Joiners who fit locks for a living keep telling us the same thing: chopping a lock pocket by hand takes half an hour, and a slip spoils a finished door. I'd like us to make a jig that clamps over the edge of the door and guides a cutter driven by the joiner's own drill, for both the pocket and the shallow recess for the faceplate. Think 5,000 a year. It should take doors 35 to 90 mm thick, pockets up to 100 mm deep and faceplates up to 250 mm long. Most locks sit in the middle of the door, but some are up to 3 mm off.

It has to work with the cutters we already sell: M10 x 1.5 stud, 18 to 25 mm across, 35 mm long below the stud. The drill has an ordinary 13 mm chuck and runs up to 3,000 rpm. Expect 150 N of feed, 100 N of sideways push with the hand about 300 mm above the cutter, and 15 N m when a cutter snags. The jig must not shift on the door under that, tightened by hand without tools, and it mustn't mark the paint. There will be wood dust everywhere. Keep it under 3 kg, and short enough for a 550 mm toolbox with the drive shaft taken out.

It should cost us no more than about €120 complete, or the trade price won't work. Remember what we are: a light-alloy foundry with a small machine room. We can't grind, tooling money is tight, and the two people on the bench don't have time for hand fitting.

---

**What the jig has to resist**

The 100 N push, 300 mm above the cutter, is a couple of 30 N m. It tries to jam the carriage and lift one end of the jig. The 150 N feed reaches the jig when the depth stop lands. The clamps must hold both, at the end of travel too.

**1. Two rods, one each side of the door**

A single rail beside the door would sit 57 mm from the cutter on a 90 mm door. The feed would twist it with 150 x 57 = 8.6 N m, which a round rail cannot resist. Two rods straddle the cutter and share the load.

Each is 12 mm hardened shafting, 410 mm long, with 364 mm free between the jaws. At mid-span, 75 N bends it about 0.36 mm; a 10 mm rod would give twice that. A push across a 35 mm door puts 30 N m / 59 mm = 508 N on each, up to 2.4 mm, so stiffer rods or firmer ends must be worked out, within the 3 kg. The 364 mm holds a 60 mm slider, two 13 mm stop rings and 278 mm of travel. A longer rod would only use up toolbox.

**2. A clamp screw at each end**

One screw in the middle would lie in the cutter's path. So each rod carries a jaw at either end, and two M12 screws draw the two side frames together, outside the travel.

With the carriage at one end, that end takes 128 N of the feed, 30 N m / 392 mm = 77 N from the couple and half the side push: about 211 N together. Two rubber pads at 0.4 friction hold 0.8 times the screw's pull, so 265 N a screw is the least that will do for a push along the door. I design for 600 N, to allow for dust and varnish.

The screws must cross above the door's edge, so the pads sit 31.5 mm lower. At 600 N that is 19 N m trying to splay the jaws. Each screw's plain shank therefore runs 27.5 mm in a 12.1 mm reamed hole, which limits free tilt to 0.21 degrees. Its thread runs in a steel sleeve pressed through the rear jaw. Bending at the thread root is 19,000 / 94 = about 200 MPa, against 640 MPa yield for a class 8.8 screw; the higher pull for a 35 mm door has yet to be worked out. The 3 degree lead angle is well below the friction angle, so the setting holds. Springs round the screws open the jaws on release.

**3. Centring by a sliding tower**

Left- and right-hand screws would centre the cutter automatically, but could not set a lock 3 mm off. Instead, the tower's plate has a long slot at each end and is locked to the sliders by two hand levers. The studs can sit 36 to 84 mm from the spindle; centred doors of 35 to 90 mm need 50.5 to 78 mm.

Each slider has a seat 47 mm long. To stop the tower tipping, a lever must pull 15 N m / 23.3 mm = 640 N. An M6 lever gives about 2 kN for 50 N at the handle.

The rear rod's left end can shift 2 mm each way in its jaw, so the rods settle parallel before a third lever locks it.

**4. A carriage that cannot jam**

With plain bushes at 0.15 friction in a 60 mm slider, drag is 2 x 0.15 x 300 / 60 = 1.5 times the push, so it locks. Two sealed ball bushings 31 mm apart give 2 x 0.005 x 300 / 31 = 0.1. Their load is 30,000 / (2 x 31) = 484 N each.

One pair of stop rings sets the faceplate's length, the other the pocket's. The pocket is cut first, then its rings are slackened and pushed outward.

**5. A spindle that turns and plunges**

The spindle is 15 mm shafting, 275 mm long. Needle bearings let it slide as well as turn, and need its hard surface. Their centres are about 69 mm apart, so the couple loads each with 435 N, small for bearings rated in kilonewtons. The upper unit includes a thrust ball bearing, on which the depth collar lands. A lip seal at the foot keeps dust out.

At full depth the cutter's tip is 176 mm below the lower bearing, and 100 N bends it 0.5 mm. A 12 mm spindle would bend 1.2 mm.

**6. Materials and processes, by cost and weight**

- **Tower, sliders, jaws:** die-cast A380, painted. Zinc would weigh 2.4 times as much. The castings need draft, cored pockets and machined seats. Both knob jaws are one casting, bored for the rod from either side, so seven castings need five dies.
- **Rods and spindle:** stock ground h6 shafting, because we cannot grind. We cut, turn, tap and mill only the ends.
- **Clamp nuts and collar:** turned free-cutting steel, zinc plated.
- **Clamp screws:** cold headed, hardened, plated. The glass-filled nylon knobs are moulded over their heads.
- **Stop rings:** moulded glass-filled nylon.
- **End plate and pads:** stamped steel and die-cut rubber.
- **Springs:** coiled wire, 120 mm free.
- **Bought:** ball bushings, needle and thrust bearings, seal, levers, washers, screws and nuts.

**7. Assembly without fitting**

1. Press bearings and seal into the tower, ball bushings into the sliders and clamp nuts into the rear jaws. Glue the pads on the jaws and the lock nuts into the sliders.
2. Put a slider and two stop rings on each rod.
3. Screw on the three fixed jaws; add the wide jaw, its end plate and lever.
4. Place the springs, bring the frames together and run in the clamp screws.
5. Clamp on a gauge block, then tighten the rod screws, so the jaws stand parallel.
6. Fit tower, washers and levers.
7. Lock the collar on the spindle and lower it in.

**8. Check against the brief**

- **Doors 35 to 90 mm:** met. Pads set from 17 to 102 mm, so the program's range runs on to 100 mm, for locks within 1 mm of centre; a raised 25 mm cutter needs at least 27 mm.
- **3 mm off centre:** met, with 4 mm at 35 mm thick (25 mm cutter) and 6 mm at 90 mm.
- **Pocket 100 mm deep:** met at 111 mm, with the springs down on the door's edge. The nose reaches 76 mm; the cutter adds 35 mm.
- **Faceplate 250 mm:** met. 278 mm of travel plus an 18 mm cutter gives 296 mm.
- **Cutters and chuck:** met, with an M10 x 1.5 nose and a 10 mm three-flat shank.
- **No shifting, hand-tight:** not met at an easy turn of the hand. I estimate 3.2 to 4.4 N m a knob for 600 N, because the low pads add friction. An easy 2 N m gives perhaps 270 N, with no margin once the springs take their 10 to 30 N, and a push across a thin door asks for more. At that effort even 600 N takes wings up to 69 x 4.4 / 2 = 152 mm long, which could strike the tower's plate at the end of travel. Before release the knobs must give way to hand levers that can be set back on their teeth, clear of the carriage; levers, screws and jaws must suit the pull that a 35 mm door asks for, and be tested at it. The model still has the knobs and none of these changes.
- **No marks:** to be tested; only rubber grips the faces, but a spring resting on the door's edge may rub it, so it needs a plastic sleeve, not yet modelled.
- **3,000 rpm and dust:** to be tested. The bearings should be good for about 9,000 rpm.
- **15 N m snag:** to be tested. The shank root may see about 265 MPa, near its endurance limit, so snags must stay occasional; its life must be calculated, and the shank thickened if that falls short. On the door a snag puts only 15 N m / 392 mm = 38 N across each end.
- **Under 3 kg:** estimated at 2.7 kg with the knobs, to be weighed with the hand levers, longer sliders and any stiffer rods.
- **550 mm toolbox:** met, about 480 mm over knob and end lever; the hand levers must stay within 550 mm too.
- **5,000 a year:** the dies and moulds suit it, but machining and bench hours per jig are still to be added up.
- **€120:** not costed. The shared jaw casting, stock shafting and lack of hand fitting serve it; the bearing set is dear. Parts, labour and tooling must be priced before release.

Still open: the ball bushings come close to their static rating of about 510 N at full push, and slightly pass it if the depth stop takes the full feed as well. Sliders 20 mm longer, not in the model yet, would set them 51 mm apart, at 294 N each, and leave 258 mm of travel.

Trade-offs I accept: a knob can be screwed right out; the lock nuts rely on glue to stay in place; and one set screw holds the collar, its grip to be proved at 150 N.

design.py (build123d, millimetres) builds the pieces and their assembly, and ends with product, the parts list, where each made piece names the folder of its shop programs. Its other words: bodies: what moves as one, the first standing still; joins: how the copies of a body hold; joints: a tree, each at 0 in the pose drawn; after: joints that move first; holds_by: the pair that keeps a setting, or hand, or load; lifted: off the floor for this move; stops: copies that meet at the end of a range; loops: pins that close a linkage; springs: their two ends; order: each copy with the way it comes from, and how far; show: about six seconds of the product at work; comes_out: pulls right out; along: threaded on before the wire is fixed; yearly: how many are made in a year; spec: the ratings, loads, sizes and flows of such a product; tolerances: datums, sizes and fits that matter, by piece.

FILE: design.py
"""Clamp-on door lock mortising jig: x along the door's edge, y across the door, z along the spindle."""
from math import cos, radians, sin, sqrt, tan

from build123d import *


# Frame
ROD_D, ROD_L, ROD_Z, ROD_CHAMFER = 12, 410, 83, 0.8
ROD_TAP, ROD_DRILL = 20, 25  # M6 in each end
PLAY = 0.03  # rods and spindle are stock h6 shafting, so their bearings and reamed seats are this much over
NUT_GRIP, GRIP, LEAD_IN = 0.03, 0.01, 0.3  # press fits of the clamp nuts and of the ball bushings
TOWER_GRIP = 0.025  # both bearing seats are bored H6 this much under (an N6 fit), since the press alone holds the bearings
DOOR, DOOR_MIN, DOOR_MAX = 54, 35, 100  # between the pads: as set, and its range
DRAFT, CORE_DRAFT, RING_DRAFT = 1.5, 2.5, 0.6
M4_CLEAR, M5_CLEAR, M6_CLEAR = 4.5, 5.5, 6.6

# Jaws
JAW_W, JAW_T, JAW_TIP, JAW_KNEE, JAW_EDGE = 28, 20, 8, 45, 1
SEAT_FLOOR = 5  # behind the rod in a knob jaw, twice this in the nut jaw
POCKET_W, POCKET_H, POCKET_Z, POCKET_PITCH, JAW_SKIN = 9.2, 39, 22.5, 13, 4  # ribbed back
CORE_W, CORE_H, CORE_Z = 20, 4, 71.5  # pocket under the rod
CORNER_PITCH, CORNER_D, CORNER_L = 18, 4.6, 13  # four cored holes on a square round the screw
SCREW_Z, BOSS_D, BOSS_H = 56, 19, 9
SCREW_HOLE = 12.1  # reamed through boss and jaw: the screw's plain shank keeps the jaw square
SPRING_SEAT_D, SPRING_SEAT = 19, 1.5
PAD_W, PAD_H, PAD_T, PAD_Z, PAD_R = 25, 43, 2, 24.5, 1.5
HEAD_H, LOBE_R, LOBE_Y, CROWN_H = 22, 8.5, 16.5, 12.5  # wide head
SHIFT, LOBE_CORE_D, LOBE_CORE = 2, 9, 18  # the rod's cross slot, each way, and cored lobes
NECK_CORE_W, NECK_CORE = 11, 22
END_PLATE_T, END_PLATE_INSET = 2, 0.5

# Clamp screws, knobs and springs
SCREW_D, SCREW_PITCH, SCREW_L, SCREW_THREAD = 12, 1.75, 165, 110
HEX_AF, HEX_H, HEX_Z = 18, 7.5, 16.5  # screw head in the knob
NUT_D, NUT_L, NUT_FLANGE_D, NUT_FLANGE, NUT_LEAD = 16, 18, 20, 2, 1.5  # threaded sleeve, pressed through each rear jaw
KNOB_L, KNOB_W, KNOB_T, KNOB_TIP, KNOB_WALL = 69, 27.5, 13.5, 7.5, 2.6
HUB_D, HUB_H, DIMPLE_D, DIMPLE = 21, 15, 22, 2
SPRING_D, SPRING_WIRE, SPRING_COILS, SPRING_FREE = 18, 1.2, 12, 120  # free length

# Sliders
SLIDER_L, BARREL_R, WING_W, WING_T, SLIDER_EDGE = 60, 13, 27, 7, 0.7
LUG_L, LUG_W, LUG_T, STUD_Y = 23, 33, 16, 21
LAND_L, LAND_H = 47, 1  # raised seat, under both rims of the plate
WELL_L, WELL_W, WELL_Y, WELL = 34, 5, 10.5, 4.5  # cored under the plate
LINER_D, LINER_L, LINER_IN = 19, 28, 0.5
LOCK_NUT_AF, LOCK_NUT_H, LOCK_NUT_Z = 10, 5.2, 8  # ISO 4032 M6
NUT_PLAY = 0.4  # across the flats of each small nut in its pocket

# Tower
PLATE_L, PLATE_W, PLATE_T = 190, 48, 9
SLOT_Y, SLOT_L, SLOT_W, RECESS_L, RECESS_W, RECESS = 60, 54, 6.6, 64, 9.5, 0.8
TOWER_H, TOWER_TOP_D, TOWER_BASE_D, FOOT_D, FOOT_H = 94, 38, 40, 46, 4
RIB_X, RIB_Y, RIB_H = 22.5, 15, 70  # a buttress fades into each side of the column
RIM, SPINE, HUB_RING_D, UNDER_POCKET = 4, 14, 32.5, 5.5  # plate cored from below
NEEDLE_D, NEEDLE_L, SEAL_L = 26, 16, 7  # needle bearing NKS15 in the foot; under it a shaft seal, lip outward, wipes the spindle
THRUST_D, THRUST_H, THRUST_SEAT = 29.2, 9, 3  # cap of the needle and thrust ball bearing NKX15-Z in the mouth
THRUST_RING_D, THRUST_RING_L, THRUST_WASHER = 24, 14, 3  # its outer ring and shaft washer
THRUST_RECESS_D, BORE_D, CORED_L, BORE_DRAFT = 29.5, 25.5, 50, 0.8  # room round the cap, and the cored grease room between the bearings

# Spindle and collar
SPINDLE_D, SPINDLE_L, NOSE_Z = 15, 275, 1
SPINDLE_CHAMFER, SHANK_CHAMFER, COLLAR_CHAMFER = 0.5, 1.2, 0.7
SHANK_D, SHANK_L, SHANK_FLAT = 10, 30, 4.3  # three flats for a 13 mm drill chuck
ROOT_R = 1.5  # at the foot of the shank and of every flat, against fatigue
SPANNER_AF, SPANNER_L, SPANNER_ANGLE = 13, 8, 20  # for a 13 mm spanner
NOSE_THREAD, NOSE_TAP, NOSE_DRILL = 10, 18, 24  # M10 x 1.5 for the cutters' studs
COLLAR_D, COLLAR_H, COLLAR_HUB_D, COLLAR_HUB = 26, 10.5, 24, 1.5
SET_SCREW_Z, SET_SCREW_L = (COLLAR_H + COLLAR_HUB) / 2, 5  # ends under the collar's surface

# Stop rings
RING_D, RING_W, EAR_L, EAR_T, SLIT, PINCH_Z = 20, 13, 22, 5.5, 2, -15
RING_BORE, RING_EDGE = 12.1, 0.6  # a close bore, so that the ring grips before its ears meet
NUT_TRAP, PINCH_NUT_AF, PINCH_NUT_H = 1.6, 7, 3.2  # ISO 4032 M4
WING_SCREW_L = 20

# Bought levers and washers
LEVER_CORE, LEVER_H, LEVER_REACH, LEVER_RISE = 9.5, 25, 51, 11
PANEL_X, PANEL_L, PANEL_W, PANEL = 16, 16, 4.5, 0.5  # sunk in the handle's back
LEVER_STUD, END_STUD = 25, 16  # on the plate and at the rod's end
BIG_WASHER_D, BIG_WASHER_T, WASHER_D, WASHER_T = 25, 2, 20, 2

# Settings
CARRIAGE_X, SPINDLE_TURN = -3, 222
RING_X = (-91, 91, -95, 93)  # front left, front right, rear left, rear right
FRONT_LEVER_TURN, REAR_LEVER_TURN, END_LEVER_TURN = -38, 117, -41

ROD_Y = DOOR / 2 + PAD_T + JAW_T / 2
END_X = ROD_L / 2 + SEAT_FLOOR
JAW_X = END_X - JAW_W / 2
LEVER_Y = ROD_Y + STUD_Y
KNOB_Y = ROD_Y + JAW_T / 2 + BOSS_H
SPRING_Y = DOOR / 2 + PAD_T + SPRING_SEAT
SPRING_L = 2 * SPRING_Y
PLATE_Z = ROD_Z + BARREL_R + LAND_H
THRUST_Z = PLATE_Z + TOWER_H - THRUST_SEAT
COLLAR_Z = THRUST_Z + THRUST_H
EAR_Y = 2 * EAR_T + SLIT - RING_D / 2
IN_KNOB = Location((0, 0, HEX_Z), (0, 0, 30))
UP = (Align.CENTER, Align.CENTER, Align.MIN)
DOWN = (Align.CENTER, Align.CENTER, Align.MAX)


def hexagon(af):
    return RegularPolygon(af / 2, 6, major_radius=False)


def head_outline(inset=0):
    """The oval of the wide jaw's head: a middle circle and two lobes, joined by tangents."""
    r, lobe = HEAD_H / 2 - inset, LOBE_R - inset
    s = (r - lobe) / LOBE_Y
    c = sqrt(1 - s * s)
    with BuildSketch() as oval:
        with BuildLine():
            RadiusArc((0, r), (r * s, r * c), r)
            Line((r * s, r * c), (LOBE_Y + lobe * s, lobe * c))
            RadiusArc((LOBE_Y + lobe * s, lobe * c), (LOBE_Y + lobe, 0), lobe)
            mirror(about=Plane.XZ)
            mirror(about=Plane.YZ)
        make_face()
    return oval.sketch


def cored(width, height, floor, depth, slope=CORE_DRAFT):
    """A pocket that widens from its rounded floor."""
    with BuildPart() as pocket:
        with BuildSketch(floor):
            RectangleRounded(width, height, 1.2)
        extrude(amount=depth)
        draft(pocket.faces().filter_by(Axis(floor.origin, floor.z_dir), reverse=True), floor, -slope)
        fillet(pocket.faces().sort_by(Axis(floor.origin, floor.z_dir))[0].edges(), 0.8)
    return pocket.part


def jaw_blank(wide=False):
    """What all jaws share. The pad's face is +y, the rod lies along x, and the ribbed back tapers to the tip."""
    face = JAW_T / 2
    with BuildPart() as jaw:
        with BuildSketch(Plane.YZ):
            Polygon((face, 0), (face, ROD_Z), (-face, ROD_Z), (-face, JAW_KNEE),
                    (face - JAW_TIP, JAW_TIP * tan(radians(CORE_DRAFT))), align=None)
            with Locations((0, ROD_Z)):
                if wide:
                    add(head_outline())
                    top = CROWN_H - face * tan(radians(DRAFT))
                    Polygon((face + 0.5, 0), (face - 0.5, top), (0, CROWN_H), (0.5 - face, top), (-face - 0.5, 0), align=None)
                else:
                    Circle(face)
        extrude(amount=JAW_W / 2, both=True)
        ends = jaw.faces().filter_by(Axis.X)
        fillet(ends.edges(), JAW_EDGE / 2 if wide else JAW_EDGE)
        with Locations(*[(s * POCKET_PITCH / 2, face - JAW_SKIN, POCKET_Z) for s in (-1, 1)]):
            add(cored(POCKET_W, POCKET_H, Plane.XZ, JAW_T), mode=Mode.SUBTRACT)
        with Locations(Location((0, face, SCREW_Z), (90, 0, 0))):
            Cone(SPRING_SEAT_D / 2 + SPRING_SEAT * tan(radians(CORE_DRAFT)), SPRING_SEAT_D / 2, SPRING_SEAT, align=UP, mode=Mode.SUBTRACT)
    return jaw.part


def rod_seat(side, floor):
    """The rod's blind seat, open toward x = side, and the hole for its screw."""
    with BuildPart() as seat:
        with Locations(Location((side * JAW_W / 2, 0, ROD_Z), (0, -90 * side, 0))):
            Cylinder((ROD_D + PLAY) / 2, JAW_W - floor, align=UP)
            Cylinder(M6_CLEAR / 2, JAW_W, align=UP)
    return seat.part


def rod_slot():
    """Right through the wide head, so that the lever draws the rod's end against the steel plate."""
    with BuildPart() as slot:
        with BuildSketch(Plane.YZ):
            with Locations((0, ROD_Z)):
                SlotCenterToCenter(2 * SHIFT, ROD_D + PLAY)
        extrude(amount=JAW_W / 2, both=True)
    return slot.part


def neck_pocket(side):
    """Cores the neck under the rod from the face at y = side."""
    floor = Plane((0, side * (JAW_SKIN - JAW_T / 2), CORE_Z), x_dir=(1, 0, 0), z_dir=(0, side, 0))
    return cored(CORE_W, CORE_H, floor, JAW_T - JAW_SKIN)


def corner_cores(side):
    """Core the thick corners round the screw from the face at y = side."""
    with BuildPart() as cores:
        with Locations(Location((0, side * JAW_T / 2, SCREW_Z), (90 * side, 0, 0))), GridLocations(CORNER_PITCH, CORNER_PITCH, 2, 2):
            Cone(CORNER_D / 2, CORNER_D / 2 - CORNER_L * tan(radians(CORE_DRAFT)), CORNER_L, align=UP)
        fillet(cores.edges().filter_by(GeomType.CIRCLE).group_by(SortBy.RADIUS)[0], 0.8)
    return cores.part


def wide_neck_pocket():
    """Under the wide head the neck is cored from the rod's side."""
    floor = Plane((NECK_CORE - JAW_W / 2, 0, CORE_Z), x_dir=(0, 1, 0), z_dir=(-1, 0, 0))
    return cored(NECK_CORE_W, CORE_H, floor, NECK_CORE, 2)


def screw_way(d):
    """The reamed hole for the clamp screw or its nut."""
    with BuildPart() as way:
        with Locations(Location((0, 0, SCREW_Z), (90, 0, 0))):
            Cylinder(d / 2, JAW_T + 2 * BOSS_H)
    return way.part


def knob_jaw_blank():
    """Both knob jaws are this one casting, with the rod's seat cut from either side."""
    with BuildPart() as jaw:
        add(jaw_blank())
        with Locations(Location((0, -JAW_T / 2, SCREW_Z), (90, 0, 0))):
            Cone(BOSS_D / 2, BOSS_D / 2 - BOSS_H * tan(radians(DRAFT)), BOSS_H, align=UP)
        fillet(jaw.faces().filter_by(Axis.Y).sort_by(Axis.Y)[1].inner_wires().edges(), 0.9)
        add([neck_pocket(1), corner_cores(1)], mode=Mode.SUBTRACT)
    return jaw.part


def knob_jaw(side):
    with BuildPart() as jaw:
        add(knob_jaw_blank())
        add([screw_way(SCREW_HOLE), rod_seat(side, SEAT_FLOOR)], mode=Mode.SUBTRACT)
    return jaw.part


def make_left_knob_jaw():
    return knob_jaw(1)


def make_right_knob_jaw():
    return knob_jaw(-1)


def make_nut_jaw():
    with BuildPart() as jaw:
        add(jaw_blank())
        add([neck_pocket(-1), corner_cores(-1), screw_way(NUT_D), rod_seat(1, 2 * SEAT_FLOOR)], mode=Mode.SUBTRACT)
    return jaw.part


def make_wide_jaw():
    with BuildPart() as jaw:
        add(jaw_blank(wide=True))
        add([screw_way(NUT_D), corner_cores(-1), rod_slot(), wide_neck_pocket()], mode=Mode.SUBTRACT)
        with Locations(*[Location((-JAW_W / 2, y, ROD_Z), (0, 90, 0)) for y in (-LOBE_Y, LOBE_Y)]):
            Cone(LOBE_CORE_D / 2 + LOBE_CORE * tan(radians(CORE_DRAFT)), LOBE_CORE_D / 2, LOBE_CORE, align=UP, mode=Mode.SUBTRACT)
            Cylinder(2.5, JAW_W, align=UP, mode=Mode.SUBTRACT)  # M5
    return jaw.part


def make_end_plate():
    with BuildPart() as plate:
        with BuildSketch():
            add(head_outline(END_PLATE_INSET))
            SlotCenterToCenter(2 * SHIFT, M6_CLEAR, mode=Mode.SUBTRACT)
            with GridLocations(2 * LOBE_Y, 0, 2, 1):
                Circle(M5_CLEAR / 2, mode=Mode.SUBTRACT)
        extrude(amount=END_PLATE_T)
    return plate.part


def make_pad():
    with BuildPart() as pad:
        with BuildSketch():
            RectangleRounded(PAD_W, PAD_H, PAD_R)
        extrude(amount=PAD_T)
    return pad.part


def drilled(d, depth):
    """A blind hole from z = 0 down, with a drill's point of 140 degrees."""
    with BuildPart() as hole:
        with BuildSketch(Plane.XZ):
            Polygon((0, 0), (0, -depth), (d / 2, d / 2 * tan(radians(20)) - depth), (d / 2, 0), align=None)
        revolve(axis=Axis.Z)
    return hole.part


def make_rod():
    with BuildPart() as rod:
        Cylinder(ROD_D / 2, ROD_L)
        chamfer(rod.edges().filter_by(GeomType.CIRCLE), ROD_CHAMFER)
        with Locations(Location((0, 0, ROD_L / 2)), Location((0, 0, -ROD_L / 2), (180, 0, 0))):
            add(drilled(5, ROD_DRILL), mode=Mode.SUBTRACT)
            Cylinder(3, ROD_TAP, align=DOWN, mode=Mode.SUBTRACT)  # M6
    return rod.part


def make_clamp_screw():
    with BuildPart() as screw:
        Cylinder(SCREW_D / 2, SCREW_L, align=DOWN)
        chamfer(screw.edges().sort_by(Axis.Z)[0], 1)
        with BuildSketch():
            hexagon(HEX_AF)
        extrude(amount=HEX_H)
        fillet(screw.edges().filter_by(GeomType.CIRCLE).sort_by(Axis.Z)[-1], 0.6)
    return screw.part


def make_clamp_nut():
    """The flange bears on z = 0, the back of the jaw."""
    with BuildPart() as nut:
        Cylinder((NUT_D + NUT_GRIP) / 2, NUT_L, align=UP)
        chamfer(nut.edges().sort_by(Axis.Z)[-1], LEAD_IN, NUT_LEAD, reference=nut.faces().sort_by(Axis.Z)[-1])
        Cylinder(NUT_FLANGE_D / 2, NUT_FLANGE, align=DOWN)
        chamfer(nut.edges().sort_by(Axis.Z)[0], LEAD_IN)
        Hole(SCREW_D / 2)  # M12
    return nut.part


def make_knob():
    a, b = KNOB_L / 2 - KNOB_TIP, KNOB_W / 2 - KNOB_TIP
    reach = (a * a + b * b) / (2 * b)
    x, y = a + KNOB_TIP * a / reach, KNOB_TIP * (reach - b) / reach  # where the oval's four arcs meet
    ball = (DIMPLE_D ** 2 / 4 + DIMPLE ** 2) / (2 * DIMPLE)
    with BuildPart() as knob:
        with BuildSketch(Plane.XY.offset(HUB_H)) as oval:
            with BuildLine():
                for s in (1, -1):
                    ThreePointArc((s * x, -s * y), (s * KNOB_L / 2, 0), (s * x, s * y))
                    ThreePointArc((s * x, s * y), (0, s * KNOB_W / 2), (-s * x, s * y))
            make_face()
        extrude(amount=KNOB_T, taper=1)
        fillet(knob.edges().group_by(Axis.Z)[-1], 1.5)
        with BuildPart(mode=Mode.SUBTRACT) as hollow:  # the wings are cored from behind
            with BuildSketch(Plane.XY.offset(HUB_H)) as outline:
                add(oval.sketch_local)
                offset(amount=-KNOB_WALL)
                Circle(HEX_AF / 2 + KNOB_WALL + 0.4, mode=Mode.SUBTRACT)
                split(bisect_by=Plane.YZ)
                fillet(outline.vertices().group_by(Axis.X)[0], 1)
            extrude(amount=KNOB_T - KNOB_WALL)
            draft(hollow.faces().filter_by(Axis.Z, reverse=True), Plane.XY.offset(HUB_H), 1)
            fillet(hollow.edges().group_by(Axis.Z)[-1], 0.7)
            mirror(about=Plane.YZ)
        Cone(HUB_D / 2 - HUB_H * tan(radians(1)), HUB_D / 2, HUB_H, align=UP)
        with Locations(Location((0, 0, HUB_H + KNOB_T - DIMPLE + ball))):
            Sphere(ball, mode=Mode.SUBTRACT)
        with Locations(IN_KNOB):
            add(make_clamp_screw(), mode=Mode.SUBTRACT)
    return knob.part


def sleeve(outer, bore, length):
    with BuildPart() as part:
        Cylinder(outer / 2, length, align=UP)
        Hole(bore / 2)
    return part.part


def make_spring():
    return sleeve(SPRING_D, SPRING_D - 2 * SPRING_WIRE, SPRING_L)


def make_slider():
    """The bore lies along x; the wing and its lug reach out to +y."""
    tangent = Vector(BARREL_R, 0).rotate(Axis.Z, -DRAFT)
    under, top, end = BARREL_R - WING_T, Plane.XY.offset(BARREL_R), SLIDER_L / 2
    root = (tangent.X + (under - tangent.Y) * tan(radians(DRAFT)), under)
    with BuildPart() as slider:
        with BuildSketch(Plane.YZ) as section:
            Circle(BARREL_R)
            Polygon((0, 0), tangent, root, (LUG_W, under), (LUG_W, BARREL_R), (0, BARREL_R), align=None)
            fillet(section.vertices().sort_by_distance(root)[0], 1.5)
        extrude(amount=end, both=True)
        with BuildSketch(top):
            with Locations((0, LUG_W / 2)):
                Rectangle(LUG_L, LUG_W)
        extrude(amount=-LUG_T)
        draft(slider.faces().filter_by(Axis.X).filter_by_position(Axis.X, -LUG_L, LUG_L), top, -DRAFT)
        with BuildPart(mode=Mode.INTERSECT) as plan:
            with BuildSketch(top):
                Polygon((-end, -LUG_W), (end, -LUG_W), (end, WING_W), (LUG_L / 2, LUG_W), (-LUG_L / 2, LUG_W), (-end, WING_W), align=None)
            extrude(amount=-2 * BARREL_R)
            draft(plan.faces().filter_by_position(Axis.Y, WING_W, 2 * LUG_W), top, -DRAFT)
        fillet(slider.faces().filter_by(Axis.X).edges(), SLIDER_EDGE)
        with BuildSketch(Plane.XY.offset(BARREL_R)):
            with Locations((0, (WING_W + 2) / 2)):
                RectangleRounded(LAND_L, WING_W, 2)
        extrude(amount=LAND_H, taper=10)
        with Locations((0, WELL_Y, BARREL_R + LAND_H - WELL)):
            add(cored(WELL_L, WELL_W, Plane.XY, WELL, 4), mode=Mode.SUBTRACT)
        with Locations(Location((0, 0, 0), (0, 90, 0))):
            Hole((LINER_D - GRIP) / 2)
        with Locations((0, STUD_Y, LOCK_NUT_Z - LOCK_NUT_H)):
            add(cored(LUG_L - 7, 2 * (LUG_W - STUD_Y) - 7, Plane.YX, LUG_T), mode=Mode.SUBTRACT)
        with BuildSketch(Plane.XY.offset(LOCK_NUT_Z)):
            with Locations((0, STUD_Y)):
                hexagon(LOCK_NUT_AF + NUT_PLAY)
        extrude(amount=-LOCK_NUT_H, taper=-DRAFT, mode=Mode.SUBTRACT)
        with Locations((0, STUD_Y)):
            Hole(M6_CLEAR / 2)
    return slider.part


def make_tower():
    with BuildPart() as tower:
        with BuildSketch():
            SlotOverall(PLATE_L, PLATE_W, rotation=90)
        extrude(amount=PLATE_T, taper=DRAFT)
        fillet(tower.edges().group_by(Axis.Z)[-1], 0.7)
        with BuildSketch(Plane.XZ) as column:
            Polygon((0, PLATE_T), (FOOT_D / 2, PLATE_T), (TOWER_BASE_D / 2, PLATE_T + FOOT_H),
                    (TOWER_TOP_D / 2, TOWER_H), (0, TOWER_H), align=None)
            corners = column.vertices().filter_by(lambda v: v.X > 0).sort_by(Axis.Y)
            fillet(corners[1], 5)
            fillet(corners[2], 1.5)
        revolve(axis=Axis.Z)
        for z, reach in ((PLATE_T, RIB_X), (RIB_H, TOWER_TOP_D / 2)):
            with BuildSketch(Plane.XY.offset(z)):
                Ellipse(reach, RIB_Y * reach / RIB_X)
        loft()
        with BuildPart(mode=Mode.SUBTRACT) as pocket:
            with BuildSketch() as quarter:
                SlotOverall(PLATE_L - 2 * RIM, PLATE_W - 2 * RIM, rotation=90)
                with Locations((RIM / 2, RIM / 2)):
                    Rectangle(PLATE_W, PLATE_L, align=Align.MIN, mode=Mode.INTERSECT)
                with Locations((0, SLOT_Y - SLOT_L / 2 - RIM)):
                    Rectangle(SPINE, PLATE_L, align=(Align.CENTER, Align.MIN), mode=Mode.SUBTRACT)
                Circle(HUB_RING_D / 2, mode=Mode.SUBTRACT)
                fillet(quarter.vertices().filter_by(lambda v: v.X < SPINE or v.Y < PLATE_W), 1.6)
            extrude(amount=UNDER_POCKET)
            draft(pocket.faces().filter_by(Axis.Z, reverse=True), Plane.XY, 4)
            fillet(pocket.edges().group_by(Axis.Z)[-1], 0.8)
            mirror(about=Plane.XZ)
            mirror(about=Plane.YZ)
        with BuildSketch():
            with GridLocations(0, 2 * SLOT_Y, 1, 2):
                RectangleRounded(SLOT_W, SLOT_L, 2)
        extrude(amount=PLATE_T, taper=-3.5, mode=Mode.SUBTRACT)
        with BuildSketch(Plane.XY.offset(PLATE_T)):
            with GridLocations(0, 2 * SLOT_Y, 1, 2):
                SlotOverall(RECESS_L, RECESS_W, rotation=90)
        extrude(amount=-RECESS, taper=15, mode=Mode.SUBTRACT)
        Cone(BORE_D / 2, BORE_D / 2 - CORED_L * tan(radians(BORE_DRAFT)), CORED_L, align=UP, mode=Mode.SUBTRACT)
        Cylinder((NEEDLE_D - TOWER_GRIP) / 2, SEAL_L + NEEDLE_L, align=UP, mode=Mode.SUBTRACT)
        with Locations((0, 0, TOWER_H)):
            CounterBoreHole((THRUST_RING_D - TOWER_GRIP) / 2, THRUST_RECESS_D / 2, THRUST_SEAT)
    return tower.part


def flat(r, foot):
    """What a bull-nosed cutter takes off the spindle beyond x = r, down to z = foot."""
    with BuildPart() as cut:
        with BuildSketch(Plane.XZ):
            with Locations((r, foot)):
                RectangleRounded(SPINDLE_D, 2 * SHANK_L, ROOT_R, align=Align.MIN)
        extrude(amount=SPINDLE_D, both=True)
    return cut.part

def make_spindle():
    shoulder = SPINDLE_L - SHANK_L
    with BuildPart() as spindle:
        Cylinder(SPINDLE_D / 2, shoulder, align=UP)
        chamfer(spindle.edges().filter_by(GeomType.CIRCLE), SPINDLE_CHAMFER)
        Cylinder(SHANK_D / 2, SPINDLE_L, align=UP)
        fillet(spindle.faces().filter_by(Axis.Z).sort_by(Axis.Z)[1].inner_wires().edges(), ROOT_R)
        chamfer(spindle.edges().sort_by(Axis.Z)[-1], SHANK_CHAMFER)
        with PolarLocations(0, 3):
            add(flat(SHANK_FLAT, shoulder), mode=Mode.SUBTRACT)
        with PolarLocations(0, 2, SPANNER_ANGLE):
            add(flat(SPANNER_AF / 2, shoulder - SPANNER_L), mode=Mode.SUBTRACT)
        with Locations(Location((0, 0, 0), (180, 0, 0))):
            add(drilled(8.5, NOSE_DRILL), mode=Mode.SUBTRACT)
            Cylinder(NOSE_THREAD / 2, NOSE_TAP, align=DOWN, mode=Mode.SUBTRACT)
    return spindle.part


def make_collar():
    with BuildPart() as collar:
        with Locations((0, 0, COLLAR_HUB)):
            Cylinder(COLLAR_D / 2, COLLAR_H - COLLAR_HUB, align=UP)
        chamfer(collar.edges().filter_by(GeomType.CIRCLE), COLLAR_CHAMFER)
        Cylinder(COLLAR_HUB_D / 2, COLLAR_HUB, align=UP)
        Hole((SPINDLE_D + PLAY) / 2)
        chamfer(collar.faces().filter_by(Axis.Z).edges().group_by(SortBy.RADIUS)[0], LEAD_IN)
        with Locations(Location((0, 0, SET_SCREW_Z), (0, -90, 0))):
            Cylinder(2.5, COLLAR_D, align=UP, mode=Mode.SUBTRACT)  # M5
    return collar.part


def make_stop_ring():
    """The rod lies along z; the ears reach to -y, the wing screw's side is -x."""
    flat = -RING_D / 2
    with BuildPart() as ring:
        with BuildSketch() as outline:
            Circle(RING_D / 2)
            with Locations((flat, 0)):
                Rectangle(EAR_Y - flat, EAR_L, align=(Align.MIN, Align.MAX))
            fillet(outline.vertices().group_by(Axis.Y)[0], 1.5)
            with Locations((flat + EAR_T, 0)):
                Rectangle(SLIT, EAR_L, align=(Align.MIN, Align.MAX), mode=Mode.SUBTRACT)
            with Locations((EAR_Y, PINCH_Z)):
                Rectangle(2 * NUT_TRAP, PINCH_NUT_AF + NUT_PLAY, mode=Mode.SUBTRACT)
        extrude(amount=RING_W / 2)
        draft(ring.faces().filter_by(Axis.Z, reverse=True), Plane.XY, RING_DRAFT)
        fillet(ring.edges().group_by(Axis.Z)[-1], RING_EDGE)
        mirror(about=Plane.XY)
        Hole(RING_BORE / 2)
        with Locations(Location((EAR_Y, PINCH_Z, 0), (0, -90, 0))):
            Cone(M4_CLEAR / 2, M4_CLEAR / 2 + RING_D * tan(radians(RING_DRAFT)), RING_D, align=UP, mode=Mode.SUBTRACT)
    return ring.part


def make_lever(stud):
    """Adjustable clamping lever with an M6 stud; its shoulder bears on z = 0."""
    ridge = Plane(Location((0, 0, LEVER_H - 1.3), (0, -LEVER_RISE, 0)))
    top = [(x, ridge.origin.Z + x * tan(radians(LEVER_RISE))) for x in (LEVER_REACH - 1, 4)]
    with BuildPart() as lever:
        with Locations((0, 0, LEVER_CORE)):
            Cylinder(7, LEVER_H - LEVER_CORE, align=UP)
        fillet(lever.edges().filter_by(GeomType.CIRCLE), 1.2)
        with BuildPart():
            with BuildSketch(Plane.XZ) as side:
                Polygon((4, 13), (LEVER_REACH - 10, 25.5), (LEVER_REACH - 9.5, 24.5), (LEVER_REACH, 27), *top, align=None)
                fillet(side.vertices().sort_by(Axis.X)[-2:], 2)
            extrude(amount=5, both=True)
            with BuildSketch():
                Polygon((0, -4.3), (LEVER_REACH, -2.8), (LEVER_REACH, 2.8), (0, 4.3), align=None)
            extrude(amount=2 * LEVER_H, mode=Mode.INTERSECT)
            with BuildSketch(ridge):
                with Locations((PANEL_X, 0)):
                    RectangleRounded(PANEL_L, PANEL_W, 1)
            extrude(amount=-PANEL, mode=Mode.SUBTRACT)
        Cylinder(5, LEVER_CORE, align=UP)
        Cylinder(3, stud, align=DOWN)
        with Locations((0, 0, LEVER_H)):
            Hole(4.8, 3)
        with Locations((0, 0, LEVER_H - 3)):
            Cylinder(4, 4.5, align=UP)
        fillet(lever.edges().filter_by(GeomType.CIRCLE).filter_by(lambda e: abs(e.radius - 4) < 0.01).sort_by(Axis.Z)[-1], 1.4)
        with BuildSketch(Plane.XY.offset(LEVER_H - 1)):
            hexagon(3)
        extrude(amount=3, mode=Mode.SUBTRACT)
    return lever.part


def make_wing_screw():
    """DIN 316 M4 x 20."""
    with BuildPart() as screw:
        Cone(4, 3.2, 5, align=UP)
        fillet(screw.edges().sort_by(Axis.Z)[-1], 1.2)
        with BuildSketch(Plane.XZ) as wings:
            Polygon((3, 1), (10.5, 6), (8.5, 11.5), (2, 4), (-2, 4), (-8.5, 11.5), (-10.5, 6), (-3, 1), align=None)
            fillet(wings.vertices().filter_by(lambda v: v.Y > 5), 2)
        extrude(amount=0.8, both=True)
        Cylinder(2, WING_SCREW_L, align=DOWN)
    return screw.part


def make_cap_screw(d, length, head_d, key):
    """ISO 4762."""
    with BuildPart() as screw:
        Cylinder(head_d / 2, d, align=UP)
        chamfer(screw.edges().sort_by(Axis.Z)[-1], d / 12)
        Cylinder(d / 2, length, align=DOWN)
        with BuildSketch(Plane.XY.offset(d)):
            hexagon(key)
        extrude(amount=-0.55 * d, mode=Mode.SUBTRACT)
    return screw.part


def make_set_screw():
    """ISO 4026 M5."""
    with BuildPart() as screw:
        Cylinder(2.5, SET_SCREW_L, align=DOWN)
        chamfer(screw.edges().sort_by(Axis.Z)[0], 0.6)
        with BuildSketch():
            hexagon(2.5)
        extrude(amount=-2, mode=Mode.SUBTRACT)
    return screw.part


def make_nut(d, af, height):
    """ISO 4032."""
    with BuildPart() as nut:
        with BuildSketch():
            hexagon(af)
            Circle(d / 2, mode=Mode.SUBTRACT)
        extrude(amount=height)
    return nut.part


def make_thrust_housing():
    """Outer ring, needles, balls and cap of the NKX15-Z; the cap is rolled over the shaft washer, and its back bears on z = 0."""
    with BuildPart() as housing:
        Cylinder(THRUST_D / 2, THRUST_H - 0.5, align=UP)
        fillet(housing.edges().sort_by(Axis.Z)[-1], 0.8)
        Cylinder(THRUST_RING_D / 2, THRUST_RING_L, align=DOWN)
        with Locations((0, 0, THRUST_H)):
            CounterBoreHole((SPINDLE_D + PLAY) / 2, COLLAR_D / 2, THRUST_WASHER)
    return housing.part


def make_thrust_washer():
    return sleeve(COLLAR_D - 0.1, SPINDLE_D + PLAY, THRUST_WASHER)


if __name__ == "__main__":
    rod, pad, slider, ring, lever = make_rod(), make_pad(), make_slider(), make_stop_ring(), make_lever(LEVER_STUD)
    knob, clamp_screw, spring, needles = make_knob(), make_clamp_screw(), make_spring(), sleeve(NEEDLE_D, SPINDLE_D + PLAY, NEEDLE_L)
    washer, big_washer = sleeve(WASHER_D, 6.4, WASHER_T), sleeve(BIG_WASHER_D, 6.4, BIG_WASHER_T)
    liner, wing_screw = sleeve(LINER_D, ROD_D + PLAY, LINER_L), make_wing_screw()
    rod_screw, plate_screw = make_cap_screw(6, 20, 10, 5), make_cap_screw(5, 12, 8.5, 4)
    clamp_nut, lock_nut = make_clamp_nut(), make_nut(6, LOCK_NUT_AF, LOCK_NUT_H)
    pinch_nut = make_nut(4, PINCH_NUT_AF, PINCH_NUT_H)

    jaws = [Location((x, y, 0), (0, 0, 180 * (y > 0))) for y in (-ROD_Y, ROD_Y) for x in (-JAW_X, JAW_X)]
    knobs = [Location((x, -KNOB_Y, SCREW_Z), (90, 0, 0)) for x in (-JAW_X, JAW_X)]
    rod_ends = [Location((x, y, ROD_Z), (0, 90 if x > 0 else -90, 0)) for x, y in ((-END_X, -ROD_Y), (END_X, -ROD_Y), (END_X, ROD_Y))]
    wide_end = Location((-END_X, ROD_Y, ROD_Z), (0, -90, 0))
    sliders = [Location((CARRIAGE_X, y, ROD_Z), (0, 0, 180 * (y < 0))) for y in (-ROD_Y, ROD_Y)]
    rings = [Location((x, y, ROD_Z), (0, 0, 180 * (y > 0))) * Plane.YZ.location for x, y in zip(RING_X, (-ROD_Y, -ROD_Y, ROD_Y, ROD_Y))]
    locks = [Location((CARRIAGE_X, y, PLATE_Z + PLATE_T), (0, 0, turn)) for y, turn in ((-LEVER_Y, FRONT_LEVER_TURN), (LEVER_Y, REAR_LEVER_TURN))]
    axis = Location((CARRIAGE_X, 0, 0), (0, 0, SPINDLE_TURN))

    assembly = Compound(children=[
        jaws[0] * make_left_knob_jaw(),  # Left knob jaw-1
        jaws[1] * make_right_knob_jaw(),  # Right knob jaw-1
        jaws[2] * make_wide_jaw(),  # Wide jaw-1
        jaws[3] * make_nut_jaw(),  # Nut jaw-1
        *[at * Location((0, JAW_T / 2, PAD_Z), (-90, 0, 0)) * pad for at in jaws],  # Pad
        *[at * Location((0, -JAW_T / 2, SCREW_Z), (-90, 0, 0)) * clamp_nut for at in jaws[2:]],  # Clamp nut
        *[Location((x, y, ROD_Z), (0, 90, 0)) * rod for x, y in ((0, -ROD_Y), (-SEAT_FLOOR, ROD_Y))],  # Guide rod
        *[at * washer for at in rod_ends + [wide_end * Pos(0, 0, END_PLATE_T)]],  # Rod washer
        *[at * Pos(0, 0, WASHER_T) * rod_screw for at in rod_ends],  # Rod screw
        wide_end * Rot(0, 0, 90) * make_end_plate(),  # End plate-1
        *[wide_end * Pos(0, y, END_PLATE_T) * plate_screw for y in (-LOBE_Y, LOBE_Y)],  # Plate screw
        *[at * knob for at in knobs],  # Knob
        *[at * IN_KNOB * clamp_screw for at in knobs],  # Clamp screw
        *[Location((x, SPRING_Y, SCREW_Z), (90, 0, 0)) * spring for x in (-JAW_X, JAW_X)],  # Spring
        *[at * ring for at in rings],  # Stop ring
        *[at * Location((-RING_D / 2, PINCH_Z, 0), (0, -90, 0)) * wing_screw for at in rings],  # Wing screw
        *[at * Location((EAR_Y - NUT_TRAP, PINCH_Z, 0), (0, 90, 0)) * pinch_nut for at in rings],  # Pinch nut
        *[at * slider for at in sliders],  # Slider
        *[at * Location((s * (SLIDER_L / 2 - LINER_IN), 0, 0), (0, -90 * s, 0)) * liner for at in sliders for s in (-1, 1)],  # Slider bush
        *[at * Pos(0, STUD_Y, LOCK_NUT_Z - LOCK_NUT_H) * lock_nut for at in sliders],  # Lock nut
        Location((CARRIAGE_X, 0, PLATE_Z)) * make_tower(),  # Tower-1
        *[at * big_washer for at in locks],  # Plate washer
        *[at * Pos(0, 0, BIG_WASHER_T) * lever for at in locks],  # Lever
        wide_end * Location((0, 0, END_PLATE_T + WASHER_T), (0, 0, 180 + END_LEVER_TURN)) * make_lever(END_STUD),  # End lever-1
        axis * Pos(0, 0, PLATE_Z + SEAL_L) * needles,  # Needle bearing-1
        axis * Pos(0, 0, PLATE_Z) * sleeve(NEEDLE_D, SPINDLE_D, SEAL_L),  # Shaft seal-1
        axis * Pos(0, 0, THRUST_Z) * make_thrust_housing(),  # Thrust bearing-1
        axis * Pos(0, 0, COLLAR_Z - THRUST_WASHER) * make_thrust_washer(),  # Thrust washer-1
        axis * Pos(0, 0, NOSE_Z) * make_spindle(),  # Spindle-1
        axis * Pos(0, 0, COLLAR_Z) * make_collar(),  # Depth collar-1
        axis * Location((-SPINDLE_D / 2 - SET_SCREW_L, 0, COLLAR_Z + SET_SCREW_Z), (0, -90, 0)) * make_set_screw(),  # Set screw-1
    ])

GOLD = "#d48f22 paint"
X, Y, Z = [1, 0, 0], [0, 1, 0], [0, 0, 1]


def made(folder, material, finish, *threads):
    return {"folder": folder, "material": material, "finish": finish, **({"threads": list(threads)} if threads else {})}


def thread(d, pitch, start, end, male=False):
    return {"male": male, "d": d, "pitch": pitch, "from": start, "to": end}


def put(copy, way=None, travel=30):
    return {"put": [copy], **({"from": way, "travel": travel} if way else {})}


def back(way):
    return [-v for v in way]


def jaw_steps(jaw, n, face):
    nut = [put(f"Clamp nut-{n - 2}", back(face))] if n > 2 else []
    return {"group": jaw, "steps": [put(f"{jaw}-1"), put(f"Pad-{n}", face), *nut]}


def slider_steps(n):
    return {"group": f"slider {n}", "steps": [put(f"Slider-{n}"), put(f"Slider bush-{2 * n - 1}", X if n == 1 else back(X)),
                                              put(f"Slider bush-{2 * n}", back(X) if n == 1 else X), put(f"Lock nut-{n}", back(Z))]}


def rod_steps(n, out):
    steps = [put(f"Guide rod-{n}"), put(f"@slider {n}", X, ROD_L)]
    for k, way in ((2 * n - 1, back(X)), (2 * n, X)):
        steps += [put(f"Stop ring-{k}", way, ROD_L / 2), put(f"Pinch nut-{k}", back(out)), put(f"Wing screw-{k}", out)]
    return steps


def end_steps(jaw, n, way):
    return [put(f"@{jaw}", way), put(f"Rod washer-{n}", way), put(f"Rod screw-{n}", way)]


KNOBS = [("left knob", -JAW_X, "wide jaw"), ("right knob", JAW_X, "rear frame")]
RINGS = [(f"ring {n}", x, (n + 1) // 2) for n, x in enumerate(RING_X, 1)]
RING_END = JAW_X - JAW_W / 2 - RING_W / 2
RING_IN = (SLIDER_L + RING_W) / 2
RINGS_OUT = {name: (RING_END if x > 0 else -RING_END) - x for name, x, _ in RINGS}
STROKE = RING_END - RING_IN
LEFT, RIGHT = RING_X[0] + RING_IN - CARRIAGE_X, RING_X[1] - RING_IN - CARRIAGE_X  # the stroke between the rings as set
OFFSET = ROD_Y - BARREL_R - SPINDLE_D / 2
SLOT_PLAY = SLOT_L / 2 - 3
WING_SCREW_IN = WING_SCREW_L - RING_D / 2 - EAR_Y + NUT_TRAP
SET_SCREW_WAY = [-cos(radians(SPINDLE_TURN)), -sin(radians(SPINDLE_TURN)), 0]
OPENING = [-2 * OFFSET, 2 * SLOT_PLAY]  # from sliders on the spindle to studs at the slots' ends; this takes in the doors' range
DEEPEST = NOSE_Z + SPINDLE_L - SHANK_L - SPANNER_L - COLLAR_Z - COLLAR_H  # collar up at the spanner flats; the nose then reaches below the jaws
SWING = {"front": 68.7 - FRONT_LEVER_TURN, "rear": 248.7 - REAR_LEVER_TURN}  # until the handle meets the tower
SLACK = {"front lock": 60, "rear lock": 60, "shift": 0}  # plate levers slack, wide jaw left as set

product = {
    "name": "Door lock mortising jig",
    "yearly": 5000,
    "pieces": {
        "Left knob jaw": made("left_knob_jaw", "aluminium A380", GOLD),
        "Right knob jaw": made("right_knob_jaw", "aluminium A380", GOLD),
        "Nut jaw": made("nut_jaw", "aluminium A380", GOLD),
        "Wide jaw": made("wide_jaw", "aluminium A380", GOLD),
        "Slider": made("slider", "aluminium A380", GOLD),
        "Tower": made("tower", "aluminium A380", GOLD),
        "Guide rod": made("guide_rod", "hardened shaft steel", "chrome"),
        "Spindle": made("spindle", "hardened shaft steel", "steel"),
        "Depth collar": made("depth_collar", "free-cutting steel 11SMnPb30", "zinc steel"),
        "Clamp nut": made("clamp_nut", "free-cutting steel 11SMnPb30", "zinc steel", thread(SCREW_D, SCREW_PITCH, [0, 0, -NUT_FLANGE], [0, 0, NUT_L])),
        "Clamp screw": made("clamp_screw", "bolt steel 23MnB4", "zinc steel", thread(SCREW_D, SCREW_PITCH, [0, 0, -SCREW_L], [0, 0, SCREW_THREAD - SCREW_L], True)),
        "Knob": made("knob", "PA6-GF30", "#26262a plastic"),
        "Spring": made("spring", "spring steel", "zinc steel"),
        "Stop ring": made("stop_ring", "PA6-GF30", "black plastic"),
        "End plate": made("end_plate", "structural steel S355", "zinc steel"),
        "Pad": made("pad", "rubber NBR", "black rubber"),
        **{name: {"bought": f"adjustable clamping lever M6x{stud}", "material": "zinc", "finish": "black paint", "grams": 38,
                  "threads": [thread(6, 1, [0, 0, 0], [0, 0, -stud], True)]} for name, stud in (("Lever", LEVER_STUD), ("End lever", END_STUD))},
        "Wing screw": {"bought": "wing screw DIN 316 M4x20", "material": "steel", "finish": "zinc steel",
                       "threads": [thread(4, 0.7, [0, 0, 0], [0, 0, -WING_SCREW_L], True)]},
        "Slider bush": {"bought": "sealed linear ball bushing KH1228-PP, 12x19x28", "material": "bearing steel 100Cr6", "finish": "blackened steel", "grams": 19},
        "Needle bearing": {"bought": "needle roller bearing NKS15, 15x26x16", "material": "bearing steel 100Cr6", "finish": "steel", "grams": 35},
        "Shaft seal": {"bought": "radial shaft seal DIN 3760 AS 15x26x7", "material": "rubber NBR", "finish": "black rubber", "grams": 5},
        **{name: {"bought": "combined needle and thrust ball bearing with cap NKX15-Z, 15x24x23", "material": "bearing steel 100Cr6", "finish": "steel"}
           for name in ("Thrust bearing", "Thrust washer")},
        "Rod washer": {"bought": "fender washer 6.4x20x2", "material": "steel", "finish": "zinc steel"},
        "Plate washer": {"bought": "fender washer 6.4x25x2", "material": "steel", "finish": "zinc steel"},
        "Rod screw": {"bought": "ISO4762 M6x20", "finish": "zinc steel"},  # with thread-locker, tightened to 5 N m while the jaws grip a gauge block
        "Plate screw": {"bought": "ISO4762 M5x12", "finish": "zinc steel"},  # with thread-locker
        "Set screw": {"bought": "ISO4026 M5x5"},
        "Lock nut": {"bought": "ISO4032 M6"},
        "Pinch nut": {"bought": "ISO4032 M4"},
    },
    "bodies": {
        "rear frame": ["Guide rod-2"],
        "front frame": ["Guide rod-1", "Left knob jaw-1", "Right knob jaw-1", "Pad-1", "Pad-2", "Rod washer-1", "Rod washer-2", "Rod screw-1", "Rod screw-2",
                        "Spring-1", "Spring-2"],
        "wide jaw": ["Wide jaw-1", "Pad-3", "Clamp nut-1", "End plate-1", "Plate screw-1", "Plate screw-2"],
        "end lever": ["End lever-1"],
        "left knob": ["Knob-1", "Clamp screw-1"],
        "right knob": ["Knob-2", "Clamp screw-2"],
        "front slider": ["Slider-1", "Slider bush-1", "Slider bush-2", "Lock nut-1", "Plate washer-1"],
        "rear slider": ["Slider-2", "Slider bush-3", "Slider bush-4", "Lock nut-2", "Plate washer-2"],
        "front lever": ["Lever-1"],
        "rear lever": ["Lever-2"],
        "tower": ["Tower-1", "Needle bearing-1", "Shaft seal-1", "Thrust bearing-1"],
        "thrust washer": ["Thrust washer-1"],
        "spindle": ["Spindle-1"],
        "collar": ["Depth collar-1"],
        "set screw": ["Set screw-1"],
        **{f"ring {n}": [f"Stop ring-{n}", f"Pinch nut-{n}"] for n in (1, 2, 3, 4)},
        **{f"wing {n}": [f"Wing screw-{n}"] for n in (1, 2, 3, 4)},
    },
    "joins": [
        *[[f"Pad-{n}", f"{jaw}-1", "glue"] for n, jaw in enumerate(("Left knob jaw", "Right knob jaw", "Wide jaw", "Nut jaw"), 1)],
        # A clamp nut pulls on its flange, and passes the jaw's moment along its whole pressed length.
        ["Clamp nut-1", "Wide jaw-1", "press"], ["Clamp nut-2", "Nut jaw-1", "press"],
        # A lock nut pulls on its pocket's floor and is keyed by the hexagon; epoxy fills the play and keeps it in.
        *[[f"Lock nut-{n}", f"Slider-{n}", "glue"] for n in (1, 2)],
        *[[f"Knob-{n}", f"Clamp screw-{n}", "overmould"] for n in (1, 2)],
        *[[f"Slider bush-{n}", f"Slider-{(n + 1) // 2}", "press"] for n in (1, 2, 3, 4)],
        *[[copy, "Tower-1", "press"] for copy in ("Needle bearing-1", "Shaft seal-1", "Thrust bearing-1")],
    ],
    "joints": [
        {"name": "open", "type": "slide", "on": "rear frame", "moves": "front frame", "at": [0, -ROD_Y, SCREW_Z], "axis": back(Y),
         "range": OPENING, "after": SLACK},
        # Past the widest opening a knob leaves its boss and screws out of its nut; the range ends at that opening
        *[{"name": name, "type": "screw", "on": jaw, "moves": name, "at": [x, ROD_Y, SCREW_Z], "axis": back(Y), "pitch": SCREW_PITCH,
           "range": [360 * gap / SCREW_PITCH for gap in OPENING], "after": SLACK} for name, x, jaw in KNOBS],
        {"name": "shift", "type": "slide", "on": "rear frame", "moves": "wide jaw", "at": [-JAW_X, ROD_Y, ROD_Z], "axis": Y,
         "range": [-SHIFT, SHIFT], "after": {"end lock": 90}, "holds_by": ["Rod washer-4", "End plate-1"]},
        {"name": "end lock", "type": "screw", "on": "rear frame", "moves": "end lever", "at": [-END_X, ROD_Y, ROD_Z], "axis": back(X),
         "pitch": 1, "range": [0, 360 * (END_STUD - WASHER_T - END_PLATE_T)], "comes_out": True},
        {"name": "travel", "type": "slide", "on": "rear frame", "moves": "rear slider", "at": [CARRIAGE_X, ROD_Y, ROD_Z], "axis": X,
         "range": [-STROKE - CARRIAGE_X, STROKE - CARRIAGE_X], "after": RINGS_OUT},
        {"name": "centre", "type": "slide", "on": "rear slider", "moves": "tower", "at": [CARRIAGE_X, LEVER_Y, PLATE_Z], "axis": Y,
         "range": [-SLOT_PLAY, OFFSET], "after": {**SLACK, "open": SLOT_PLAY - OFFSET}, "holds_by": ["Plate washer-2", "Tower-1"]},
        {"name": "front seat", "type": "slide", "on": "tower", "moves": "front slider", "at": [CARRIAGE_X, -LEVER_Y, PLATE_Z], "axis": Y,
         "range": [-SLOT_PLAY, OFFSET], "after": SLACK, "holds_by": ["Plate washer-1", "Tower-1"]},
        # A handle can be lifted and set back on its teeth, and so screws right out; the range is one swing
        *[{"name": f"{side} lock", "type": "screw", "on": f"{side} slider", "moves": f"{side} lever", "at": [CARRIAGE_X, y, PLATE_Z], "axis": Z,
           "pitch": 1, "range": [0, SWING[side]]} for side, y in (("front", -LEVER_Y), ("rear", LEVER_Y))],
        {"name": "spin", "type": "hinge", "on": "tower", "moves": "thrust washer", "at": [CARRIAGE_X, 0, COLLAR_Z], "axis": Z},
        {"name": "plunge", "type": "slide", "on": "thrust washer", "moves": "collar", "at": [CARRIAGE_X, 0, COLLAR_Z], "axis": Z,
         "range": [0, COLLAR_Z], "comes_out": True},
        # The slack collar also turns, and passes the flats to come off over the shank; slack rings also swivel on their rods
        {"name": "depth", "type": "slide", "on": "collar", "moves": "spindle", "at": [CARRIAGE_X, 0, COLLAR_Z], "axis": Z,
         "range": [-DEEPEST, COLLAR_Z], "comes_out": True, "lifted": True, "after": {"set screw": 180}, "holds_by": ["Set screw-1", "Spindle-1"]},
        {"name": "set screw", "type": "screw", "on": "collar", "moves": "set screw", "at": [CARRIAGE_X, 0, COLLAR_Z + SET_SCREW_Z],
         "axis": SET_SCREW_WAY, "pitch": 0.8, "range": [0, 7 * 360], "comes_out": True},

        *[{"name": name, "type": "slide", "on": ("front frame", "rear frame")[rod - 1], "moves": name, "at": [x, (2 * rod - 3) * ROD_Y, ROD_Z], "axis": X,
           "range": sorted([RINGS_OUT[name], CARRIAGE_X + (RING_IN if x > 0 else -RING_IN) - x]), "after": {f"wing {n}": 180},
           "holds_by": [f"Stop ring-{n}", f"Guide rod-{rod}"]} for n, (name, x, rod) in enumerate(RINGS, 1)],
        *[{"name": f"wing {n}", "type": "screw", "on": name, "moves": f"wing {n}", "at": [x, (2 * rod - 3) * ROD_Y, ROD_Z + PINCH_Z],
           "axis": [0, 2 * rod - 3, 0], "pitch": 0.7, "range": [0, 360 * WING_SCREW_IN / 0.7], "comes_out": True} for n, (name, x, rod) in enumerate(RINGS, 1)],
    ],
    "stops": [
        {"joint": "open", "at": OPENING[0], "between": ["Slider-1", "Spindle-1"]},
        {"joint": "open", "at": OPENING[1], "between": ["Lever-1", "Tower-1"]},
        *[{"joint": "shift", "at": at, "between": ["Wide jaw-1", "Guide rod-2"]} for at in (-SHIFT, SHIFT)],
        {"joint": "travel", "at": -STROKE - CARRIAGE_X, "between": ["Slider-2", "Stop ring-3"]},
        {"joint": "travel", "at": STROKE - CARRIAGE_X, "between": ["Slider-2", "Stop ring-4"]},
        *[{"joint": f"{side} lock", "at": SWING[side], "between": [f"Lever-{n}", "Tower-1"]} for n, side in ((1, "front"), (2, "rear"))],
        {"joint": "plunge", "at": 0, "between": ["Depth collar-1", "Thrust washer-1"]},
    ],
    "loops": [  # the two clamp screws are not linked: the user's two hands turn them in step
        {"type": "slot", "between": ["front frame", "front slider"], "at": [CARRIAGE_X, -ROD_Y, ROD_Z], "axis": Z, "along": X},
        *[{"between": ["front frame", name], "at": [x, -KNOB_Y, SCREW_Z], "axis": Y} for name, x, _ in KNOBS],
    ],
    "springs": [{"copy": f"Spring-{n}", "from": [jaw, [x, SPRING_Y, SCREW_Z]], "to": ["front frame", [x, SPRING_Y - SPRING_L, SCREW_Z]]}
                for n, (_, x, jaw) in enumerate(KNOBS, 1)],
    "order": [
        jaw_steps("Left knob jaw", 1, Y), jaw_steps("Right knob jaw", 2, Y), jaw_steps("Wide jaw", 3, back(Y)), jaw_steps("Nut jaw", 4, back(Y)),
        slider_steps(1), slider_steps(2),
        {"group": "front frame", "steps": [*rod_steps(1, back(Y)), *end_steps("Left knob jaw", 1, back(X)), *end_steps("Right knob jaw", 2, X)]},
        *[{"group": f"knob {n}", "steps": [put(f"Clamp screw-{n}"), put(f"Knob-{n}", back(Y))]} for n in (1, 2)],
        {"group": "tower", "steps": [put("Tower-1"), put("Needle bearing-1", back(Z)), put("Shaft seal-1", back(Z)),
                                     {"put": ["Thrust bearing-1", "Thrust washer-1"], "from": Z, "travel": 30}]},
        {"group": "spindle", "steps": [put("Spindle-1"), put("Depth collar-1", Z, 90), put("Set screw-1", SET_SCREW_WAY)]},
        *rod_steps(2, Y), *end_steps("Nut jaw", 3, X),
        *[put(copy, back(X)) for copy in ("@Wide jaw", "End plate-1", "Plate screw-1", "Plate screw-2", "Rod washer-4", "End lever-1")],
        put("Spring-1", back(Y)), put("Spring-2", back(Y)), put("@front frame", back(Y)),
        put("@knob 1", back(Y), SCREW_L), put("@knob 2", back(Y), SCREW_L),
        *[put(copy, Z) for copy in ("@tower", "Plate washer-1", "Plate washer-2", "Lever-1", "Lever-2")],
        put("@spindle", Z, COLLAR_Z + 10),
    ],
    "tolerances": {"Tower": {"features": [{"at": [0, 0, z], "size": "H6"} for z in (SEAL_L + NEEDLE_L / 2, TOWER_H - THRUST_SEAT - THRUST_RING_L / 2)]}},
    "spec": {
        "mates": [["Spindle-1", "M10"]],
        "work": [{"drive": "left knob", "by": "hand", "out": "open", "travel": DOOR_MAX - DOOR_MIN, "newtons": 600}],
        "loads": [{"on": "Depth collar-1", "newtons": 150, "way": back(Z)}, {"joint": "left knob", "newton_metres": 4},
                  *[{"on": "Spindle-1", "newtons": 100, "way": way, "at": [CARRIAGE_X, 0, NOSE_Z]} for way in (X, Y)]],
    },
    "show": [
        {"move": {"plunge": 70, **SLACK}, "seconds": 1},
        {"move": {"left knob": -1440, "right knob": -1440}, "seconds": 1.2},
        {"move": {"front lock": 0, "rear lock": 0}, "seconds": 0.4},
        {"move": {"travel": LEFT, "plunge": 35, "spin": -720}, "seconds": 1},
        {"move": {"travel": RIGHT, "plunge": 18, "spin": -1800}, "seconds": 1.2, "steady": True},
        {"move": {"travel": LEFT, "plunge": 0, "spin": -2880}, "seconds": 1.2, "steady": True},
        {"move": {"travel": 0, "plunge": 100, "spin": -3600}, "seconds": 1},
    ],
}
